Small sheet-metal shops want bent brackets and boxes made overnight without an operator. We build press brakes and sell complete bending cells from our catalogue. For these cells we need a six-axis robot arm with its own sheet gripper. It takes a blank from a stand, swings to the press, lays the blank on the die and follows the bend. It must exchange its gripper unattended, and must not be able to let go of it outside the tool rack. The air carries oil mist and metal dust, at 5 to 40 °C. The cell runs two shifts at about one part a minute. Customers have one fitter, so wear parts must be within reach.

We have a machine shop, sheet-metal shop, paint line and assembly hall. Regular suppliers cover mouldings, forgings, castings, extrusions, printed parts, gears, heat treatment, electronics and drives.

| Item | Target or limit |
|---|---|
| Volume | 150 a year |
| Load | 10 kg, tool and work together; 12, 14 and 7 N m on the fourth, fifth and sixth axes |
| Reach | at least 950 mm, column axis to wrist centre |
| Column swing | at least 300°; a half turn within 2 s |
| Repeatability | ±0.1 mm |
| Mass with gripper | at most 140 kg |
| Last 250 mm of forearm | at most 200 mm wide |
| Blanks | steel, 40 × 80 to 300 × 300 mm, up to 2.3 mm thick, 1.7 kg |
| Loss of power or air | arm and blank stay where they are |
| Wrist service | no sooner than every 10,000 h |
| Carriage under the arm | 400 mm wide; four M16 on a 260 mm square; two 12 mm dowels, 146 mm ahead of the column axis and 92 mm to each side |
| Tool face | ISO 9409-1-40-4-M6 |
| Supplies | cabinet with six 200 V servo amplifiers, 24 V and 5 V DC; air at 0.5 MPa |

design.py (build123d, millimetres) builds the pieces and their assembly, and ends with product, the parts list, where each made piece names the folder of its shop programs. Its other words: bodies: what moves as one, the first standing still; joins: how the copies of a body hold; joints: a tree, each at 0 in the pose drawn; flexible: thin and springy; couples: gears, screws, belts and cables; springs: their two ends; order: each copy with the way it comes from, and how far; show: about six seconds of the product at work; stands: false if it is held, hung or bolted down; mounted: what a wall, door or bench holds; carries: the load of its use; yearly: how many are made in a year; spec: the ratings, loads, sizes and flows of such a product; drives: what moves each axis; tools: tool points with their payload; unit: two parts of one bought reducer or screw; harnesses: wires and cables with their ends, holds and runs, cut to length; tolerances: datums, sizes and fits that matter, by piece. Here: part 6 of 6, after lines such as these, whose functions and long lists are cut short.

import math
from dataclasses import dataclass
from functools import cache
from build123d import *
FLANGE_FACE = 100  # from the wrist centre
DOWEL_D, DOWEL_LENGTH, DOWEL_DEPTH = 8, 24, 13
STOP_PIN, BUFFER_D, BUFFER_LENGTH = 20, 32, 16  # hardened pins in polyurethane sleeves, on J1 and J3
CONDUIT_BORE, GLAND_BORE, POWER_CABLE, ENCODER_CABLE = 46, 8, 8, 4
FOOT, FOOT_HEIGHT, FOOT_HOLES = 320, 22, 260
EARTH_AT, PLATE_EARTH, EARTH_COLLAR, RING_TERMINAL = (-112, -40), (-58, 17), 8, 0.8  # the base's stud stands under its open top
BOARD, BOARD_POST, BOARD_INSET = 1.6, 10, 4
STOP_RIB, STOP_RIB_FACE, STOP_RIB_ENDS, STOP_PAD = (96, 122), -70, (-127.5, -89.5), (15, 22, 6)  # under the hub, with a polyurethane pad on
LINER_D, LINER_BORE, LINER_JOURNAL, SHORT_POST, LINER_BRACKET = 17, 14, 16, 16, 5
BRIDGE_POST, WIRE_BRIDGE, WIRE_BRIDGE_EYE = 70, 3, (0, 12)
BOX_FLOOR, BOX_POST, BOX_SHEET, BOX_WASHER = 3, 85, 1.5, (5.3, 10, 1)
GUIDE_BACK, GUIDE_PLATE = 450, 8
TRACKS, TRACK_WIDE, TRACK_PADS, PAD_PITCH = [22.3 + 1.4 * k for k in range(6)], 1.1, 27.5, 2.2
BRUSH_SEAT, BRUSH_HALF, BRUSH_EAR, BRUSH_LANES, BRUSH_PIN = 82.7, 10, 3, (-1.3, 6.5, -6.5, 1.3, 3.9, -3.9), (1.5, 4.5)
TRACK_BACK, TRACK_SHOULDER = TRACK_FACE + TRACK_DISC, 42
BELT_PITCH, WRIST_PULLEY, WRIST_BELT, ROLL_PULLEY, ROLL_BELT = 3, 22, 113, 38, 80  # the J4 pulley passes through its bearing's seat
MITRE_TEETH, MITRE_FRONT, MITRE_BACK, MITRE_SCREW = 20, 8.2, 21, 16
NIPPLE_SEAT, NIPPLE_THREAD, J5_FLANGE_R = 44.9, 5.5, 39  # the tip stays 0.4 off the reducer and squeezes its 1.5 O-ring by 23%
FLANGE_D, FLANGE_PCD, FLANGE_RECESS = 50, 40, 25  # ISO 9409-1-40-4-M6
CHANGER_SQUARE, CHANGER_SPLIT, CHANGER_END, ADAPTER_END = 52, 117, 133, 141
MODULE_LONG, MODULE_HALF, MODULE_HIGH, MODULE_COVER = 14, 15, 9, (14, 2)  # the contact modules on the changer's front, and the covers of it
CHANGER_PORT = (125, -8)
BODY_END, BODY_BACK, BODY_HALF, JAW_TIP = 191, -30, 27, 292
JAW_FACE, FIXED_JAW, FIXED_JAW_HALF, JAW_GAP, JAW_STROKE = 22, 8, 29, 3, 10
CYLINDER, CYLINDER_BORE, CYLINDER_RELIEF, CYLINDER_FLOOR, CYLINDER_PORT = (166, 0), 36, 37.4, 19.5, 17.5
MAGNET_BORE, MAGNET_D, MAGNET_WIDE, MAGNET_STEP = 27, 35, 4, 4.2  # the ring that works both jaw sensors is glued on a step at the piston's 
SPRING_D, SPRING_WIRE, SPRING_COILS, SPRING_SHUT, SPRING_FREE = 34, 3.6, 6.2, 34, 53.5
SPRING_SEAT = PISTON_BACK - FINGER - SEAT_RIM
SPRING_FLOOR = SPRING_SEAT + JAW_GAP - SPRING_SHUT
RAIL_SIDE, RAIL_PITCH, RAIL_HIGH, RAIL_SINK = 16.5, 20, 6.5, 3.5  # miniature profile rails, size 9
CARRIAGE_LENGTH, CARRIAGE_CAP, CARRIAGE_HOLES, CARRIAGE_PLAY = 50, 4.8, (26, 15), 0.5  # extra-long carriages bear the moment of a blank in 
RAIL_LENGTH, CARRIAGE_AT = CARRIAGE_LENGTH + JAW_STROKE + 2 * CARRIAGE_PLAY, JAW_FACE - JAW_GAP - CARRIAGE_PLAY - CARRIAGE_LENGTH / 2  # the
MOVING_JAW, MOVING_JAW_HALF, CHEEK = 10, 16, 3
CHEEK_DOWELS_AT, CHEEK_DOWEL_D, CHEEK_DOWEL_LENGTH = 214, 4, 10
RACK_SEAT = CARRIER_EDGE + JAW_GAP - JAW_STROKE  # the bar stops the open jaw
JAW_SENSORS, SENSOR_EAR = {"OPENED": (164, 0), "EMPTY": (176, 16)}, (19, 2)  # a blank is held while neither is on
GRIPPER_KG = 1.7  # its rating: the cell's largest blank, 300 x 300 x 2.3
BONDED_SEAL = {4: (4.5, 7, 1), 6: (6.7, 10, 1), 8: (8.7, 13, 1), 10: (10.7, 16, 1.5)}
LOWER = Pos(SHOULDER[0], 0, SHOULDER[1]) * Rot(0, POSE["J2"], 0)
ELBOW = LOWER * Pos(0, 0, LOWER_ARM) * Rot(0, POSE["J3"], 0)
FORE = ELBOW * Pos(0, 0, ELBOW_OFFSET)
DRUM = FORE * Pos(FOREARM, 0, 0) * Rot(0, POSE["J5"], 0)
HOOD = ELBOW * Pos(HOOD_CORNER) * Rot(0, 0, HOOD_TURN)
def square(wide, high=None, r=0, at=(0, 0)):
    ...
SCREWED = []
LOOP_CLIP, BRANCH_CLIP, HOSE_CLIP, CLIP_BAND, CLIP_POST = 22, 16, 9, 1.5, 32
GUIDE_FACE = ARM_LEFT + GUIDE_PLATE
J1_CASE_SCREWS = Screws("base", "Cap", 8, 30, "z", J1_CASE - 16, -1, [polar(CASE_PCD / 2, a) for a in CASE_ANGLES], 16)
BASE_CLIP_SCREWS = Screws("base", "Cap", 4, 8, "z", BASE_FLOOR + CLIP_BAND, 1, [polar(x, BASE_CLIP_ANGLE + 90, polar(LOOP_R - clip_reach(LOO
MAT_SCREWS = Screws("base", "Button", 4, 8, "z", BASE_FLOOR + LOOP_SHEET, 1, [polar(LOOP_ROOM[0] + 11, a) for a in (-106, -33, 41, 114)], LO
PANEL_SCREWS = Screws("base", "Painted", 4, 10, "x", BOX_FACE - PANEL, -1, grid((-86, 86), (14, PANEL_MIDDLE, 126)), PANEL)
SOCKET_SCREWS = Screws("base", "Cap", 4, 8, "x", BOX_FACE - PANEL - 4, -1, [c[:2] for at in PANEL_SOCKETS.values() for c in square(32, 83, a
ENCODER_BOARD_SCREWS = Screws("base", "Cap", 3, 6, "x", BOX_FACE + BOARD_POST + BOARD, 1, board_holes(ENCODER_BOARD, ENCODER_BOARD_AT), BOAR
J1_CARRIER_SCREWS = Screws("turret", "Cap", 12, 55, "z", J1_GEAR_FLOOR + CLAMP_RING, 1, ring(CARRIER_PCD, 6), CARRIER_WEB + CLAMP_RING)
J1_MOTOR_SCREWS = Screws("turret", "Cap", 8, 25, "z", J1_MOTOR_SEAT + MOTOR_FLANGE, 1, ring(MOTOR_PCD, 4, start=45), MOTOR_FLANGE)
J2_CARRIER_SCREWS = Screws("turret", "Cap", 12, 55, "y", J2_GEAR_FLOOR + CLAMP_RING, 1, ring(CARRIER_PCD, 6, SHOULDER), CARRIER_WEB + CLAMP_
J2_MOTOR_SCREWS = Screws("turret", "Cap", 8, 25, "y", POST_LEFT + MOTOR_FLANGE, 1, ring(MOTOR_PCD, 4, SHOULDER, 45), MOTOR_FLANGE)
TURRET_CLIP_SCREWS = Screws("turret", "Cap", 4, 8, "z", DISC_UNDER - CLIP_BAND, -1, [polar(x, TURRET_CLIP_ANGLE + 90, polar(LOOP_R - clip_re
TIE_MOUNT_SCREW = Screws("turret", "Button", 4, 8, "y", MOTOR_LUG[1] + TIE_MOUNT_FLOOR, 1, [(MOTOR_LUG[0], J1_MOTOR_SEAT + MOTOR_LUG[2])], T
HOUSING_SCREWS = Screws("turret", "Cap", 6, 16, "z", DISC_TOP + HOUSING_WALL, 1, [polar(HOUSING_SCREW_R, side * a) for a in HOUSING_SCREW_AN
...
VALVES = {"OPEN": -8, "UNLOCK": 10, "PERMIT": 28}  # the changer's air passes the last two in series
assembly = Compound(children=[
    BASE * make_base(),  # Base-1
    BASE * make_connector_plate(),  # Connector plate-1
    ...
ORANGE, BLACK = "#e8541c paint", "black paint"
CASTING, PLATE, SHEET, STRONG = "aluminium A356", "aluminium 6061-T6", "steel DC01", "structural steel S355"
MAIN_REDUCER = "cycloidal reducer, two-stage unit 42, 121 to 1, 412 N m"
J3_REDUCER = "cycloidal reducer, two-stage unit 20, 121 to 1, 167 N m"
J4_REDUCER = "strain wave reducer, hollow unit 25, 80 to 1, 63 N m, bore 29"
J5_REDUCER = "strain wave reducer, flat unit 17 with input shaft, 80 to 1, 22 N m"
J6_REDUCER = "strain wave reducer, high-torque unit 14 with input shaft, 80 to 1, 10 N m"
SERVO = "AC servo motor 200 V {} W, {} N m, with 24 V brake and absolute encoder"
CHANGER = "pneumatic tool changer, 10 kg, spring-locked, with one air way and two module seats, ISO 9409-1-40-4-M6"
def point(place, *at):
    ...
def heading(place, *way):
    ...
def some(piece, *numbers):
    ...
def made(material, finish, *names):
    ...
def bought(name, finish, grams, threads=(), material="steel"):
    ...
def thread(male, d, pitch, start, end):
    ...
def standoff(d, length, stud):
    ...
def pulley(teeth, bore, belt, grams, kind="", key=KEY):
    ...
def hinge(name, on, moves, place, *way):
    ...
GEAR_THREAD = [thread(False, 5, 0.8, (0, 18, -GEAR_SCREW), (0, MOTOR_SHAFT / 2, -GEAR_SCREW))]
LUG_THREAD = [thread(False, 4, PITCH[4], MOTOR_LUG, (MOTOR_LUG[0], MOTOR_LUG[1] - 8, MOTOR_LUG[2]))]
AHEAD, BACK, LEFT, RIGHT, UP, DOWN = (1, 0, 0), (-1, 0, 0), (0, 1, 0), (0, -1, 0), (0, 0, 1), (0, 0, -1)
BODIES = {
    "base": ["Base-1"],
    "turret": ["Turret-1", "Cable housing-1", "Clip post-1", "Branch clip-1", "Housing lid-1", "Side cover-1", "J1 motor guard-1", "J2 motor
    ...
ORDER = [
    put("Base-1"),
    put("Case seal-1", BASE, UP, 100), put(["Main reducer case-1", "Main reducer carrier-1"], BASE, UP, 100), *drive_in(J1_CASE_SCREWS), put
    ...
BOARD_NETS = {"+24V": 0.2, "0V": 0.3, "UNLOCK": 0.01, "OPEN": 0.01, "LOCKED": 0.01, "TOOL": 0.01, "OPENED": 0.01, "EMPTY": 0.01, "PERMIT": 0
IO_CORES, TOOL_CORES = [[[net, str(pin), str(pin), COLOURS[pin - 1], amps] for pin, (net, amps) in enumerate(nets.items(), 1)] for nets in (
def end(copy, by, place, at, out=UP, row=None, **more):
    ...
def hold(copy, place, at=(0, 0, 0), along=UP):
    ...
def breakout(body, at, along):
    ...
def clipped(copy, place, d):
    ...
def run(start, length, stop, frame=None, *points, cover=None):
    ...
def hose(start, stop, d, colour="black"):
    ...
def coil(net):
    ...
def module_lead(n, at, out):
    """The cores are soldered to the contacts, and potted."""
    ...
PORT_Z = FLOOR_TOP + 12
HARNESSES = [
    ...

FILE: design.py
    {"name": "Valve signals", "after": "Booted plug-1",
     "ends": {"plug": end("Signal socket-2", "M12 12", BOOTED_PLUG, (0, 36, 32), LEFT, drawn="Booted plug-1"),
              "board": {"board": "Valve board-1", "ref": "J1", "fitted_in_place": True}, "switch": end("Pressure switch-1", "lead", HOOD, (-28, 37, -85))},
     "holds": {"gland": hold("Cable gland-1", BOX_GLAND, (0, 0, 6))},
     "runs": [run("board", 175, "gland", ELBOW, (52, -26, 296), (12, -62, 274)), run("gland", 180, "plug", ELBOW, (0, -152, 263), (24, -174, 271), (70, -182, 272)),
              run("plug", 210, "switch", ELBOW, (112, -186, 256), (134, -172, 240), (160, -168, 222), (205, -148, 196))],
     "cables": [{"kind": "grey 9x0.25 cable", "d": GLAND_BORE, "from": "plug", "to": "board", "cores": IO_CORES[:len(BOARD_NETS)]},
                {"kind": "grey 3x0.14 cable", "d": 3.4, "from": "plug", "to": "switch", "cores": [[net, pin, str(k), colour, amps] for k, ((net, pin, _, _, amps), colour) in enumerate(zip(IO_CORES[len(BOARD_NETS):], ("brown", "blue", "black")), 1)]}]},
    {"name": "Open valve", "after": "Booted plug-1", "ends": {"board": {"board": "Valve board-1", "ref": "J2"}, "coil": coil("OPEN")},
     "runs": [run("board", 85, "coil", ELBOW, (42, 4, MANIFOLD_TOP + 16))],
     "wires": [["+24F", "board.1", "coil.1", "AWG24 red", 0.04], ["OPEN_COIL", "board.2", "coil.2", "AWG24 black", 0.04]]},
    {"name": "Changer valves", "after": "Booted plug-1", "ends": {"board": {"board": "Valve board-1", "ref": "J3"}, "unlock": coil("UNLOCK"), "permit": coil("PERMIT")},
     "runs": [run("board", 85, net.lower(), ELBOW, (42, VALVES[net] / 2 + 18, MANIFOLD_TOP + 16)) for net in ("UNLOCK", "PERMIT")],
     "wires": [["PERMIT", "board.1", "unlock.1", "AWG24 red", 0.04], ["UNLOCK_COIL", "board.2", "unlock.2", "AWG24 black", 0.04], ["PERMIT", "board.3", "permit.1", "AWG24 red", 0.04], ["0V", "board.4", "permit.2", "AWG24 black", 0.04]]},
    {"name": "Changer lead", "after": MODULE_SCREWS[1].copies[-1],
     "ends": {"disc": end("Track disc-1", "solder", DRUM, (TRACK_BACK, 0, TRACK_PADS), (0.7, 0.3, 0.65), LEFT, pitch=PAD_PITCH), "module": module_lead(1, (3, MODULE_HALF), (0.3, 0.95, 0))},
     "runs": [run("disc", 92, "module", DRUM, (102, 22, 46), (116, 38, 48), (124, 34, 38), cover="white sleeve")],
     "wires": [[net, f"disc.{pin}", f"module.{pin}", f"AWG28 flex {colour}", amps] for net, pin, _, colour, amps in TOOL_CORES]},
    {"name": "Jaw sensors", "after": SPRING_CAP_SCREWS.copies[-1],  # a link in the tool's module returns 24 V as TOOL
     "ends": {"block": module_lead(2, (MODULE_LONG / 2, 0), AHEAD), **{net: end(f"Jaw sensor-{n}", "mould", JAW_SENSOR_PLACES[n - 1], (0, 0, 2.5), LEFT) for n, net in enumerate(JAW_SENSORS, 1)}},
     "runs": [run("block", length, net, DRUM, (x - 22, y + 12, 36), (x - 10, y + 22, 33)) for length, (net, (x, y)) in zip((74, 85), JAW_SENSORS.items())],
     "cables": [{"kind": "3x0.08 cable", "d": 2.6, "from": "block", "to": net, "cores": [[core, str(3 * k + pin), str(pin), colour, 0.02] for pin, (core, colour) in enumerate((("+24F", "brown"), ("0V", "blue"), (net, "black")), 1)]} for k, net in enumerate(JAW_SENSORS)]},
    *({"name": name, "after": after, "ends": {"a": a, "b": b}, "runs": [run("a", length, "b", frame, *points)], "cables": [hose("a", "b", d, colour)]} for name, after, d, colour, a, b, length, frame, points in (
        ("Air link", "Booted plug-1", 6, "black", end("Air elbow-1", "fitting", USER_AIR_PLACE, (22, 0, 32), AHEAD), end("Air inlet-2", "fitting", BOX_UNION, (0, 0, 14)), 130, ELBOW, [(122, -176, 248), (80, -158, 256)]),
        ("Manifold feed", "Booted plug-1", 6, "black", end("Air inlet-2", "fitting", BOX_UNION, (0, 0, -14), DOWN), end("Valve manifold-1", "fitting", ELBOW, (MANIFOLD_PORTS[1], MANIFOLD_SIDES[0], PORT_Z), RIGHT), 93, ELBOW, []),
        ("Pressure tap", "Booted plug-1", 4, "black", end("Valve manifold-1", "fitting", ELBOW, (MANIFOLD_PORTS[0], MANIFOLD_SIDES[0], PORT_Z), RIGHT), end("Pressure switch-1", "fitting", HOOD, (-18, 50, -85)), 390, ELBOW,
         [(16, -66, 242), (60, -79, 232), (100, -100, 225.5), (140, -134, 225.5), (177, -146, 224), (210, -136, 204)]),
        ("Gripper hose", SPRING_CAP_SCREWS.copies[-1], 4, "black", *(end(f"Hose elbow-{n}", "fitting", place, ELBOW_MOUTH, AHEAD) for n, place in enumerate(TOOL_ELBOWS, 1)), 25, DRUM, [(146, -8, -38)]))),
    {"name": "Tool air", "after": "Booted plug-1",
     "ends": {**{f"valve {n}": end("Valve manifold-1", "fitting", ELBOW, (x, MANIFOLD_SIDES[1], PORT_Z), LEFT) for n, x in enumerate(MANIFOLD_PORTS, 1)},
              **{f"swivel {n}": end(f"Hose fitting-{n}", "fitting", place, (0, 0, 8)) for n, place in enumerate(SWIVEL_FITTINGS, 1)},
              "board": {"board": "Valve board-1", "ref": "J4"},
              "ring": end("Brush block-1", "solder", DRUM, (BRUSH_SEAT + 0.8, TRACKS[-1] + 1, 0), LEFT, UP, pins={str(k): point(DRUM, BRUSH_SEAT + 0.8, y + 0.5, z) for k, (y, z) in enumerate(BRUSH_PINS, 1)}),
              "jacket": {"by": "strip", **breakout("forearm", (GUIDE_BACK, GUIDE_FACE + 6, 2), AHEAD)}},  # the sensor lines cross J5 as loose cores in the coil
     "holds": {"box": breakout("elbow", (16, 92, PORT_Z), LEFT), **{f"clip {n}": clipped(f"Hose clip-{n}", place, HOSE_CLIP) for n, place in enumerate(HOSE_CLIPS, 1)}, "wrist": breakout("drum", (52, 82, 0), (1, -0.3, 0))},
     "runs": [run("valve 1", 57, "box"), run("valve 2", 57, "box"), run("box", 200, "clip 1", ELBOW, (22, 126, 242), (60, 134, 214), (104, 116, 176)),
              run("clip 1", 430, "clip 2", ELBOW, (108, 116, 72), (122, 110, 18), (185, 96, 2), (252, 82, 22), (294, 72, 82), (316, 68, 142)),
              run("clip 2", 101, "jacket"), run("jacket", 61, "clip 3"), run("clip 3", 165, "wrist", FORE, (560, 74, 14), (606, 80, 8), cover="grey spiral"),
              run("wrist", 54, "swivel 1", DRUM, (71, 62, 0)), run("wrist", 60, "swivel 2", DRUM, (77, 62, 0)), run("board", 125, "box", ELBOW, (48, 52, 288), (22, 56, 266)), run("wrist", 74, "ring", cover="sleeve")],
     "wires": [[net, f"jacket.{pin}", f"ring.{pin}", f"AWG28 flex {colour}", amps] for net, pin, _, colour, amps in TOOL_CORES],
     "cables": [*(hose(f"valve {n}", f"swivel {n}", 4) for n in (1, 2)), {"kind": "6x0.08 robot cable", "d": 3.4, "from": "board", "to": "jacket", "cores": TOOL_CORES}]},
]

product = {
    "name": "Six-axis bending robot, 10 kg",
    "yearly": 150,
    "pieces": {
        **made("cast iron", ORANGE, "Base"),
        **made(CASTING, ORANGE, "Turret", "Cable housing", "Lower arm", "Elbow casing", "Rear cap", "Spout", "Forearm", "Belt cover", "Wrist drum"),
        **made(SHEET, ORANGE, "Housing lid", "Valve box"),

        **made(STRONG, ORANGE, "Connector plate", "Side cover", "J1 motor guard", "J2 motor guard", "Box floor", "Hood bracket", "Hood"),
        **made(STRONG, "zinc steel", "J4 motor slide", "Liner bracket", "Wire bridge"),
        **made("wear steel 450 HB", ORANGE, "Clamp plate"),
        **made("PP", "white plastic", "Loop liner", "Loop mat"),
        **made("PA12", "grey plastic", "Tube guard", "Brush block"),
        **made(STRONG, "blackened steel", "Clamp ring", "Drive finger", "Jaw cheek"),
        **made(PLATE, ORANGE, "Neck", "Swivel block"),
        **made(PLATE, "aluminium", "Conduit saddle", "J4 motor plate", "Centring ring", "Guide plate", "Wrist gearbox", "Gripper adapter", "Jaw carrier", "Piston"),
        **made(PLATE, "#30333a aluminium", "Gripper body", "Spring cap", "Jaw root"),
        **made("aluminium 5052-H32", "aluminium", "Line cover"),
        **made("aluminium 7075-T6", "aluminium", "Drive tube"),
        **made("stainless steel 304", "stainless steel", "Cable liner", "Rack bar"),
        **made("steel C45", "bright steel", "Lay shaft", "Cross shaft", "Trunnion"),
        **made("steel C45", "blackened steel", "Spring seat"),
        **made("alloy steel 42CrMo4", "nickel", "Tool flange", "Fixed jaw"),
        **made("alloy steel 42CrMo4", "blackened steel", "Moving jaw"),
        **made("FR4", "green", "Encoder board", "Valve board"),
        **made("FR4", "#8f8a3c plastic", "Track disc"),
        "Main reducer case": bought(MAIN_REDUCER, "blackened steel", 2500, J1_CASE_SCREWS.threads(J1_CASE_PLACE)),
        "Main reducer carrier": bought(MAIN_REDUCER, "grey steel", 3600, J2_CARRIER_SCREWS.threads(J2_CARRIER_PLACE)),
        "Main reducer input gear": bought(MAIN_REDUCER, "bright steel", 320, GEAR_THREAD),
        "J3 reducer case": bought(J3_REDUCER, ORANGE, 2100),
        "J3 reducer output": bought(J3_REDUCER, "grey steel", 2500, J3_OUTPUT_SCREWS.threads(J3_OUTPUT_PLACE)),
        "J3 reducer input gear": bought(J3_REDUCER, "bright steel", 290, GEAR_THREAD),
        "J4 reducer housing": bought(J4_REDUCER, ORANGE, 1430),
        "J4 reducer output": bought(J4_REDUCER, "bright steel", 420, NECK_SCREWS.threads(J4_UNIT)),
        "J4 reducer input": bought(J4_REDUCER, "bright steel", 200, DRIVE_TUBE_SCREWS.threads(J4_UNIT)),
        "J5 reducer housing": bought(J5_REDUCER, "grey steel", 420),
        "J5 reducer output": bought(J5_REDUCER, "bright steel", 190, J5_OUTPUT_SCREWS.threads(J5_OUTPUT_PLACE)),
        "J5 wave generator": bought(J5_REDUCER, "bright steel", 60),
        "J6 reducer housing": bought(J6_REDUCER, "grey steel", 260),
        "J6 reducer output": bought(J6_REDUCER, "bright steel", 95, J6_OUTPUT_SCREWS.threads(J6_UNIT)),
        "J6 wave generator": bought(J6_REDUCER, "bright steel", 45),
        "Main motor": bought(SERVO.format(800, 5.1), BLACK, 5200, LUG_THREAD), "Main rotor": bought(SERVO.format(800, 5.1), "bright steel", 1500),
        "Shoulder motor": bought(SERVO.format(1300, 8.3), BLACK, 6400), "Shoulder rotor": bought(SERVO.format(1300, 8.3), "bright steel", 1900),
        "J4 motor": bought(SERVO.format(200, 0.64), BLACK, 1150), "J4 rotor": bought(SERVO.format(200, 0.64), "bright steel", 250),
        "Wrist motor": bought(SERVO.format(100, 0.32), BLACK, 600), "Wrist rotor": bought(SERVO.format(100, 0.32), "bright steel", 100),
        "Mitre gear": bought("mitre gear, module 1, 20 teeth, bore 8 with keyway, hardened", "blackened steel", 18, [thread(False, 3, 0.5, (8, 0, -MITRE_SCREW), (4, 0, -MITRE_SCREW))]),
        "J4 motor pulley": pulley(ROLL_PULLEY, 14, 9, 32, ", flanged", 5), "J4 tube pulley": pulley(ROLL_PULLEY, 25, 9, 22),
        "Lay pulley": pulley(WRIST_PULLEY, 8, 6, 8, ", flanged"), "Wrist pulley": pulley(WRIST_PULLEY, 8, 6, 7),
        "J4 belt": bought("timing belt round-tooth 3 mm, 9 wide, endless, 240 long, 80 teeth", "black rubber", 6, material="rubber"),
        "Wrist belt": bought("timing belt round-tooth 3 mm, 6 wide, endless, 339 long, 113 teeth", "black rubber", 5, material="rubber"),
        **{f"Shaft bearing {part}": bought("miniature ball bearing 688-2RS, clearance C3, 8 x 16 x 5", "bright steel", 2) for part in ("inner", "outer")},
        **{f"Tube bearing {part}": {"bought": "BEARING 6805"} for part in ("inner", "outer")},
        **{f"Tail bearing {part}": {"bought": "BEARING 628"} for part in ("inner", "outer")},
        "Neck bush": bought("flanged polymer plain bush 16 x 18 x 9", "grey plastic", 1, material="acetal (POM)"),
        **{f"Fork bearing {part}": bought("thin section ball bearing 6808-2RS, clearance C3, 40 x 52 x 7", "bright steel", 16) for part in ("inner", "outer")},
        "Case seal": {"bought": "ORING 130x2"}, "Pilot seal": {"bought": "ORING 112x2"}, "Output seal": {"bought": "ORING 92x2"}, "Swivel seal": {"bought": "ORING 42x1.5"}, "Piston seal": {"bought": "ORING 32x2"},
        "Glide ring": {**bought("PTFE glide ring of a rotary seal, 40 x 42.4 x 2", "grey plastic", 1, material="PTFE"), "flexible": True},
        **{f"Sealing washer M{d}": bought("bonded seal, steel with an NBR lip, {} x {} x {}".format(*sizes), "zinc steel", d * d / 100) for d, sizes in BONDED_SEAL.items()},
        "Motor seal": {"bought": "ORING 110x2"}, "Port seal": {"bought": "ORING 3x1"}, "Grease seal": {"bought": "ORING 2x1.5"}, "Drum dowel": {"bought": "ISO2338 4x10"}, "Hood nut": {"bought": "ISO4032 M5"}, "Box washer": {"bought": "ISO7089 M5", "finish": "blackened steel"}, "Plug nut": {"bought": "ISO4032 M10"},
        "Set screw": {"bought": "ISO4026 M3x3"}, "Gear set screw": {"bought": "ISO4026 M5x6"}, "Dowel": {"bought": "ISO2338 6x12"}, "Gripper dowel": {"bought": "ISO2338 4x10"}, "Adapter dowel": {"bought": "ISO2338 4x20"}, "Cheek dowel": {"bought": f"ISO2338 {CHEEK_DOWEL_D}x{CHEEK_DOWEL_LENGTH}"},
        "Stop buffer": bought(f"polyurethane buffer sleeve, 95 Shore A, {BUFFER_D} x {BUFFER_LENGTH}, for a {STOP_PIN} pin", "#e8541c plastic", 0.6 * BUFFER_LENGTH, material="TPU"),
        "Shoulder buffer": bought("polyurethane buffer pad, 95 Shore A, {} x {} x {}".format(*STOP_PAD), "#e8541c plastic", 2.3, material="TPU"),
        "Stop pin": bought(f"hardened dowel pin ISO8734 {STOP_PIN} m6 x {J1_STOP.depth + BUFFER_LENGTH}", "bright steel", 99),
        "Reducer dowel": bought(f"hardened diamond locating pin, shank {DOWEL_D} m6, head {DOWEL_D - 0.03:g}, {DOWEL_LENGTH} long", "bright steel", 8),
        "Grease plug": bought("taper screw plug DIN906 M10x1, steel, hexagon socket 5", ORANGE, 3, [thread(True, 10, 1, 0, -8)]),
        "Gearbox plug": bought("screw plug M5 x 5 with sealing coat, hexagon socket", "blackened steel", 0.5, [thread(True, 5, 0.8, 0, -5)]),
        "Jack screw": {"bought": "ISO4026 M5x16"}, "Key": bought("parallel key DIN6885 A 2 x 2 x 8, steel C45", "bright steel", 0.25),
        "Mouth bush": bought("nylon cable bush with a rounded mouth, for a 14 mm hole", "black plastic", 1, material="PA6"),
        **{f"{name} clip": bought(f"P-clip {d}, rubber-lined", "zinc steel", grams) for name, d, grams in (("Branch", BRANCH_CLIP, 8), ("Hose", HOSE_CLIP, 5))},
        "Loop clip": bought(f"P-clip {LOOP_CLIP}, rubber-lined, 20 wide with two holes", "zinc steel", 22),
        "Tie mount": bought("cable tie mount for an M4 screw", "black plastic", 1, material="PA6"),
        "Dust lip": bought("lip seal strip for slewing rings, NBR, 7 x 5.5, 900 long, butt-bonded", "black rubber", 16, material="rubber NBR"),
        "Earth stud": bought("earthing stud M5 with hexagon collar", "brass", 8, [thread(True, 5, 0.8, 0, -7), thread(True, 5, 0.8, EARTH_COLLAR, EARTH_COLLAR + 8)], "brass"), "Earth nut": {"bought": "ISO4032 M5"},
        "Panel socket": bought("heavy-duty bulkhead connector, size 10 B, 42 crimp contacts and a leading PE contact on its frame, 250 V 10 A", "grey paint", 160, material="aluminium"),
        "Signal socket": bought("M12 panel socket, 12 poles, 1.5 A, thread M16 x 1.5", "nickel", 18, [thread(True, 16, 1.5, 0, -10), thread(False, 12, 1, 12, 4)], "brass"),
        "Socket nut": bought("panel nut M16 x 1.5", "nickel", 3, [thread(False, 16, 1.5, 0, -3)], "brass"),
        "Air inlet": bought("push-in bulkhead union for 6 mm tube, M12", "nickel", 20, [thread(True, 12, 1.75, 0, -14)], "brass"),
        "Inlet nut": bought("panel nut M12", "nickel", 3, [thread(False, 12, 1.75, 0, -3)], "brass"),
        "Air elbow": bought("push-in bulkhead swivel elbow for 6 mm tube, M12", "white plastic", 22, [thread(True, 12, 1.75, 0, -10)], "brass"),
        "Booted plug": bought("M12 angled plug, 12 poles, 1.5 A, in a boot with two cable outlets", "black plastic", 45, [thread(True, 12, 1, 12, 4)], "PA6"),
        **{name: bought(f"cable gland M16 x 1.5 for {cable} mm", "black plastic", 8, [thread(True, 16, 1.5, 0, -8)], "PA6") for name, cable in (("Cable gland", "5 to 10"), ("Small gland", "5 to 9"))},
        "Encoder gland": bought("cable gland M12 x 1.5 for 3 to 6.5 mm", "black plastic", 5, [thread(True, 12, 1.5, 0, -8)], "PA6"),
        "Conduit cuff": bought("split rubber cuff for a 40 mm sleeve in a 46 mm hole", "black rubber", 8, material="rubber"),
        "Wrist socket": bought("panel connector with screw flange, 2 x 12 crimp contacts at 3 mm, 250 V 5 A", "black plastic", 9, material="PA6"),
        "Liner bush": bought("split cable bush for a 14 mm hole, bore 8", "black rubber", 3, material="rubber"),
        "Hose fitting": bought("barb fitting M3 with gasket for 4 x 2.5 tube, 1 MPa", "nickel", 0.6, [thread(True, 3, 0.5, 0, -3)], "brass"),
        "Grease nipple": bought(f"grease nipple M6, straight, thread {NIPPLE_THREAD} long", "zinc steel", 3, [thread(True, 6, 1, 0, -NIPPLE_THREAD)]),
        "Grease relief": bought(f"grease relief fitting M6, opens at 0.1 bar, thread {NIPPLE_THREAD} long", "zinc steel", 2, [thread(True, 6, 1, 0, -NIPPLE_THREAD)]),
        "Board post": standoff(3, BOARD_POST, 3), "Clip post": standoff(4, CLIP_POST, 6), "Short post": standoff(4, SHORT_POST, 8), "Bridge post": standoff(4, BRIDGE_POST, 8), "Box post": standoff(5, BOX_POST, 0), "Rear cover post": standoff(4, 40, 8), "Front cover post": standoff(4, 35, 16),
        "Rack post": standoff(4, JAW_FACE - RACK_SEAT, 6), "Cheek spacer": standoff(4, 2 * MOVING_JAW_HALF, 0),
        "Valve manifold": bought("manifold with three 3/2 solenoid valves 24 V 1 W, two of them in series, and silencers", "white plastic", 330, material="aluminium"),
        "Pressure switch": bought("pressure switch 0 to 1 MPa, 24 V, PNP output", "grey plastic", 45, SWITCH_SCREWS.threads(HOOD), "PBT"),
        "Spring pin": bought("spring-loaded contact pin, gold plated, with a solid palladium alloy tip for sliding, 1.5 across, 5 long, stroke 1, 0.6 N at half stroke, 2 A, with solder cup", "brass", 0.05, material="brass"),
        "Piston magnet": bought(f"ring magnet for a cylinder's piston, {MAGNET_D} x {MAGNET_BORE} x {MAGNET_WIDE}, bonded neodymium, 0.65 T, magnetised along its axis", "black plastic", 9, material="neodymium"),
        "Jaw sensor": bought("magnetic cylinder sensor with slotted ear, lamp and lead, 24 V, PNP output", "#8c1d18 plastic", 1.5, material="PBT"),
        "Changer master": bought(CHANGER, "aluminium", 150, MODULE_SCREWS[0].threads(DRUM) + COVER_SCREWS[0].threads(DRUM), "aluminium"),
        "Changer tool plate": bought(CHANGER, "aluminium", 95, [*(t for s in (ADAPTER_SCREWS, MODULE_SCREWS[1], COVER_SCREWS[1]) for t in s.threads(DRUM)), thread(False, 5, 0.8, *((*CHANGER_PORT, z - CHANGER_SQUARE / 2) for z in (0, 5)))], "aluminium"),
        "Contact module": bought("contact module of a tool changer, five spring contacts and lock switch, 24 V 1 A, sold as a pair", "black plastic", 7, material="PBT"),
        "Module cover": bought("cover for a tool changer's spare module seat", "black plastic", 0.5, material="PBT"),
        "Hose elbow": bought("miniature push-in swivel elbow M5 for 4 mm tube", "brass", 4, [thread(True, 5, 0.8, 0, -4)], "brass"),
        "Jaw rail": bought(f"miniature profile rail 9, cut to {RAIL_LENGTH:g} long", "bright steel", 22),
        "Jaw carriage": bought("ball carriage for a miniature profile rail 9, extra long, 2.87 kN, static moment 31.9 N m", "bright steel", 34, [thread(False, 3, 0.5, (*c[:2], 10), (*c[:2], 7)) for c in square(*CARRIAGE_HOLES)]),
        "Jaw spring": bought(f"compression spring, CrSi valve wire {SPRING_WIRE}, shot-peened, {SPRING_D} across, free length {SPRING_FREE}, {SPRING_COILS} coils, ends ground, 14.5 N/mm", "blackened steel", 44, material="spring steel"),

        **{s.piece: {"bought": f"{'ISO7380' if s.button else 'ISO4762'} M{s.d}x{s.length}", "finish": ORANGE if s.painted else "zinc steel" if s.kind == "Bright" else "blackened steel"} for s in SCREWED},
    },
    "bodies": {body: names + [name for s in SCREWED if s.body == body for name in s.copies + washers(s)] for body, names in BODIES.items()},
    "joins": [
        ["Cable liner-1", "Liner bracket-1", "press"], ["Liner bush-1", "Cable liner-1", "press"], ["Liner bush-2", "Wire bridge-1", "press"], ["Centring ring-1", "Forearm-1", "press"], ["Dowel-1", "Tool flange-1", "press"],
        *([dowel, "Wrist drum-1", "press"] for dowel in some("Drum dowel", 1, 2)), ["Conduit cuff-1", "Turret-1", "press"], ["Conduit cuff-2", "Spout-1", "press"], ["Conduit cuff-3", "Conduit saddle-1", "press"],
        ["Tube bearing inner-1", "Drive tube-1", "press"], ["Fork bearing inner-1", "Trunnion-1", "press"],
        *([f"Shaft bearing inner-{n}", f"Lay shaft-{n}", "press"] for n in (1, 2)), *([f"Tail bearing outer-{n}", f"Wrist gearbox-{n}", "press"] for n in (1, 2)),
        *([f"Shaft bearing outer-{n}", "Trunnion-1", "press"] for n in (3, 4)),
        *([f"{dowel} dowel-{n}", piece, "press"] for dowel, piece in (("Adapter", "Gripper adapter-1"), ("Gripper", "Fixed jaw-1")) for n in (1, 2)),
        *([dowel, "Jaw root-1", "press"] for dowel in some("Cheek dowel", 1, 2, 3, 4)),
        *([pin, "Brush block-1", "press"] for pin in some("Spring pin", *range(1, 7))), ["Track disc-1", "Tool flange-1", "glue"], ["Piston magnet-1", "Piston-1", "glue"],
        ["Dust lip-1", "Base-1", "glue"], *([pad, "Turret-1", "glue"] for pad in some("Shoulder buffer", 1, 2)), ["Neck bush-1", "Neck-1", "press"], ["Mouth bush-1", "Cable liner-1", "press"],
        *([pin, other, "press"] for pin, *others in (("Stop pin-1", "Base-1", "Stop buffer-1"), ("Stop pin-2", "Lower arm-1", "Stop buffer-2")) for other in others),
        *([f"Reducer dowel-{n}", "Turret-1" if n <= 4 else "Lower arm-1", "press"] for n in range(1, 7)),
    ],
    "joints": [
        hinge("J1", "base", "turret", J1_CARRIER_PLACE, *DOWN), hinge("J2", "turret", "lower arm", LOWER, *LEFT), hinge("J3", "lower arm", "elbow", ELBOW, *LEFT),
        hinge("J4", "elbow", "forearm", J4_UNIT), hinge("J5", "forearm", "drum", DRUM, *LEFT), hinge("J6", "drum", "flange", J6_UNIT),
        {"name": "grip", "type": "slide", "on": "flange", "moves": "jaw", "at": point(DRUM, BODY_END + RAIL_HIGH, CARRIAGE_AT, 0), "axis": heading(DRUM, *LEFT), "range": [JAW_GAP - JAW_STROKE, JAW_GAP]},
        hinge("J1 rotor", "turret", "J1 rotor", J1_MOTOR), hinge("J2 rotor", "turret", "J2 rotor", J2_MOTOR), hinge("J3 rotor", "elbow", "J3 rotor", J3_MOTOR),
        hinge("J4 input", "elbow", "J4 input", J4_UNIT), hinge("J4 rotor", "elbow", "J4 rotor", J4_MOTOR),
        hinge("J5 input", "forearm", "J5 input", J5_UNIT), hinge("J5 lay shaft", "forearm", "J5 lay shaft", LAY_SHAFTS[0]), hinge("J5 rotor", "forearm", "J5 rotor", MITRE_GEARS[0]),
        hinge("J6 input", "drum", "J6 input", J6_UNIT), hinge("J6 cross shaft", "drum", "J6 cross shaft", CROSS_SHAFT),
        hinge("J6 lay shaft", "forearm", "J6 lay shaft", LAY_SHAFTS[1]), hinge("J6 rotor", "forearm", "J6 rotor", MITRE_GEARS[1]),
    ],
    "couples": [
        {"follows": "J1 rotor", "drive": "J1", "ratio": 120, "between": ["Main reducer input gear-1", "Main reducer carrier-1"], "unit": True},
        {"follows": "J2 rotor", "drive": "J2", "ratio": -120, "between": ["Main reducer input gear-2", "Main reducer case-2"], "unit": True},
        {"follows": "J3 rotor", "drive": "J3", "ratio": -121, "between": ["J3 reducer input gear-1", "J3 reducer output-1"], "unit": True},
        {"follows": "J4 input", "drive": "J4", "ratio": -80, "between": ["J4 reducer input-1", "J4 reducer output-1"], "unit": True},
        {"follows": "J4 rotor", "drive": "J4 input", "between": ["J4 motor pulley-1", "J4 tube pulley-1"], "belt": "J4 belt-1"},
        {"follows": "J5 input", "drive": "J5", "ratio": -80, "between": ["J5 wave generator-1", "J5 reducer output-1"], "unit": True},
        {"follows": "J5 lay shaft", "drive": "J5 input", "between": ["Lay pulley-1", "Wrist pulley-1"], "belt": "Wrist belt-1"},
        {"follows": "J5 rotor", "drive": "J5 lay shaft", "ratio": 1, "between": ["Mitre gear-1", "Mitre gear-3"]},
        {"follows": "J6 input", "drive": "J6", "ratio": -80, "between": ["J6 wave generator-1", "J6 reducer output-1"], "unit": True},
        {"follows": "J6 cross shaft", "drive": "J6 input", "ratio": -1, "between": ["Mitre gear-5", "Mitre gear-6"]},
        {"follows": "J6 lay shaft", "drive": "J6 cross shaft", "between": ["Lay pulley-2", "Wrist pulley-2"], "belt": "Wrist belt-2"},  # J5 adds its own turn to this belt, which the controller makes up for
        {"follows": "J6 rotor", "drive": "J6 lay shaft", "ratio": 1, "between": ["Mitre gear-2", "Mitre gear-4"]},
    ],
    "springs": [{"copy": "Jaw spring-1", "from": ["flange", point(DRUM, CYLINDER[0], SPRING_FLOOR, 0)], "to": ["jaw", point(DRUM, CYLINDER[0], SPRING_SEAT, 0)]}],
    "drives": [
        {"joint": "J1", "by": ["Main motor-1", "Main rotor-1"], "rated": 400, "peak": 980, "speed": 140, "brake": True},
        {"joint": "J2", "by": ["Shoulder motor-1", "Shoulder rotor-1"], "rated": 410, "peak": 1020, "speed": 130, "brake": True},
        {"joint": "J3", "by": ["Main motor-2", "Main rotor-2"], "rated": 165, "peak": 410, "speed": 135, "brake": True},
        {"joint": "J4", "by": ["J4 motor-1", "J4 rotor-1"], "rated": 35, "peak": 105, "speed": 270, "brake": True},
        {"joint": "J5", "by": ["Wrist motor-1", "Wrist rotor-1"], "rated": 17, "peak": 43, "speed": 270, "brake": True},
        {"joint": "J6", "by": ["Wrist motor-2", "Wrist rotor-2"], "rated": 10, "peak": 30, "speed": 400, "brake": True, "with": "J5"},
        {"joint": "grip", "by": ["Gripper body-1", "Piston-1"], "rated": 480, "peak": 500, "speed": 100},  # the 36 bore at 0.5 MPa, less its seal's friction; it opens the jaw against the spring
    ],
    "tools": [{"on": "Tool flange-1", "at": point(DRUM, FLANGE_FACE, 0, 0), "payload_kg": 10}],  # tool and work together, within 12, 14 and 7 N m on J4, J5 and J6; this gripper with its largest blank asks 11 N m of J5
    "harnesses": HARNESSES,
    "order": ORDER,
    "show": [
        {"move": {"J2": 22, "J3": -4, "J5": -13, "grip": -7}, "seconds": 0.8},
        {"move": {"grip": 2}, "seconds": 0.3},
        {"move": {"J1": 90, "J2": -15, "J3": -15, "J5": -30}, "seconds": 1.1},
        {"move": {"J1": 180, "J2": 10, "J3": -22, "J4": 90, "J5": -20, "J6": -180}, "seconds": 1.2},
        {"move": {"J2": 18, "J3": -48, "J4": 120, "J5": -45}, "seconds": 0.8},
        {"move": {"grip": -7}, "seconds": 0.3},
        {"move": {"J1": 0, "J2": 0, "J3": 0, "J4": 0, "J5": 0, "J6": 0, "grip": 0}, "seconds": 2},
    ],
    "tolerances": {"together": [["Jaw root", "Jaw cheek"]]},
    "stands": False,
    "mounted": ["Base-1"],
    "carries": [{"on": ["Tool flange-1"], "newtons": 100}, {"on": ["Fixed jaw-1"], "newtons": 10 * GRIPPER_KG}],
    "spec": {"grams": 122000,  # 120 kg for the arm, and the gripper
             "volts": 200, "mates": [["Tool flange-1", f"PCD {FLANGE_PCD}"], ["Base-1", f"holes {FOOT_HOLES}"]],
             "flows": [{"of": "air", "bar": 5, "in": point(fitting, 0, 0, 6), "out": point(DRUM, FLANGE_FACE - 2, side * FLANGE_PORT, 0), "bore": 1} for fitting, side in zip(SWIVEL_FITTINGS, (1, -1))]},
}
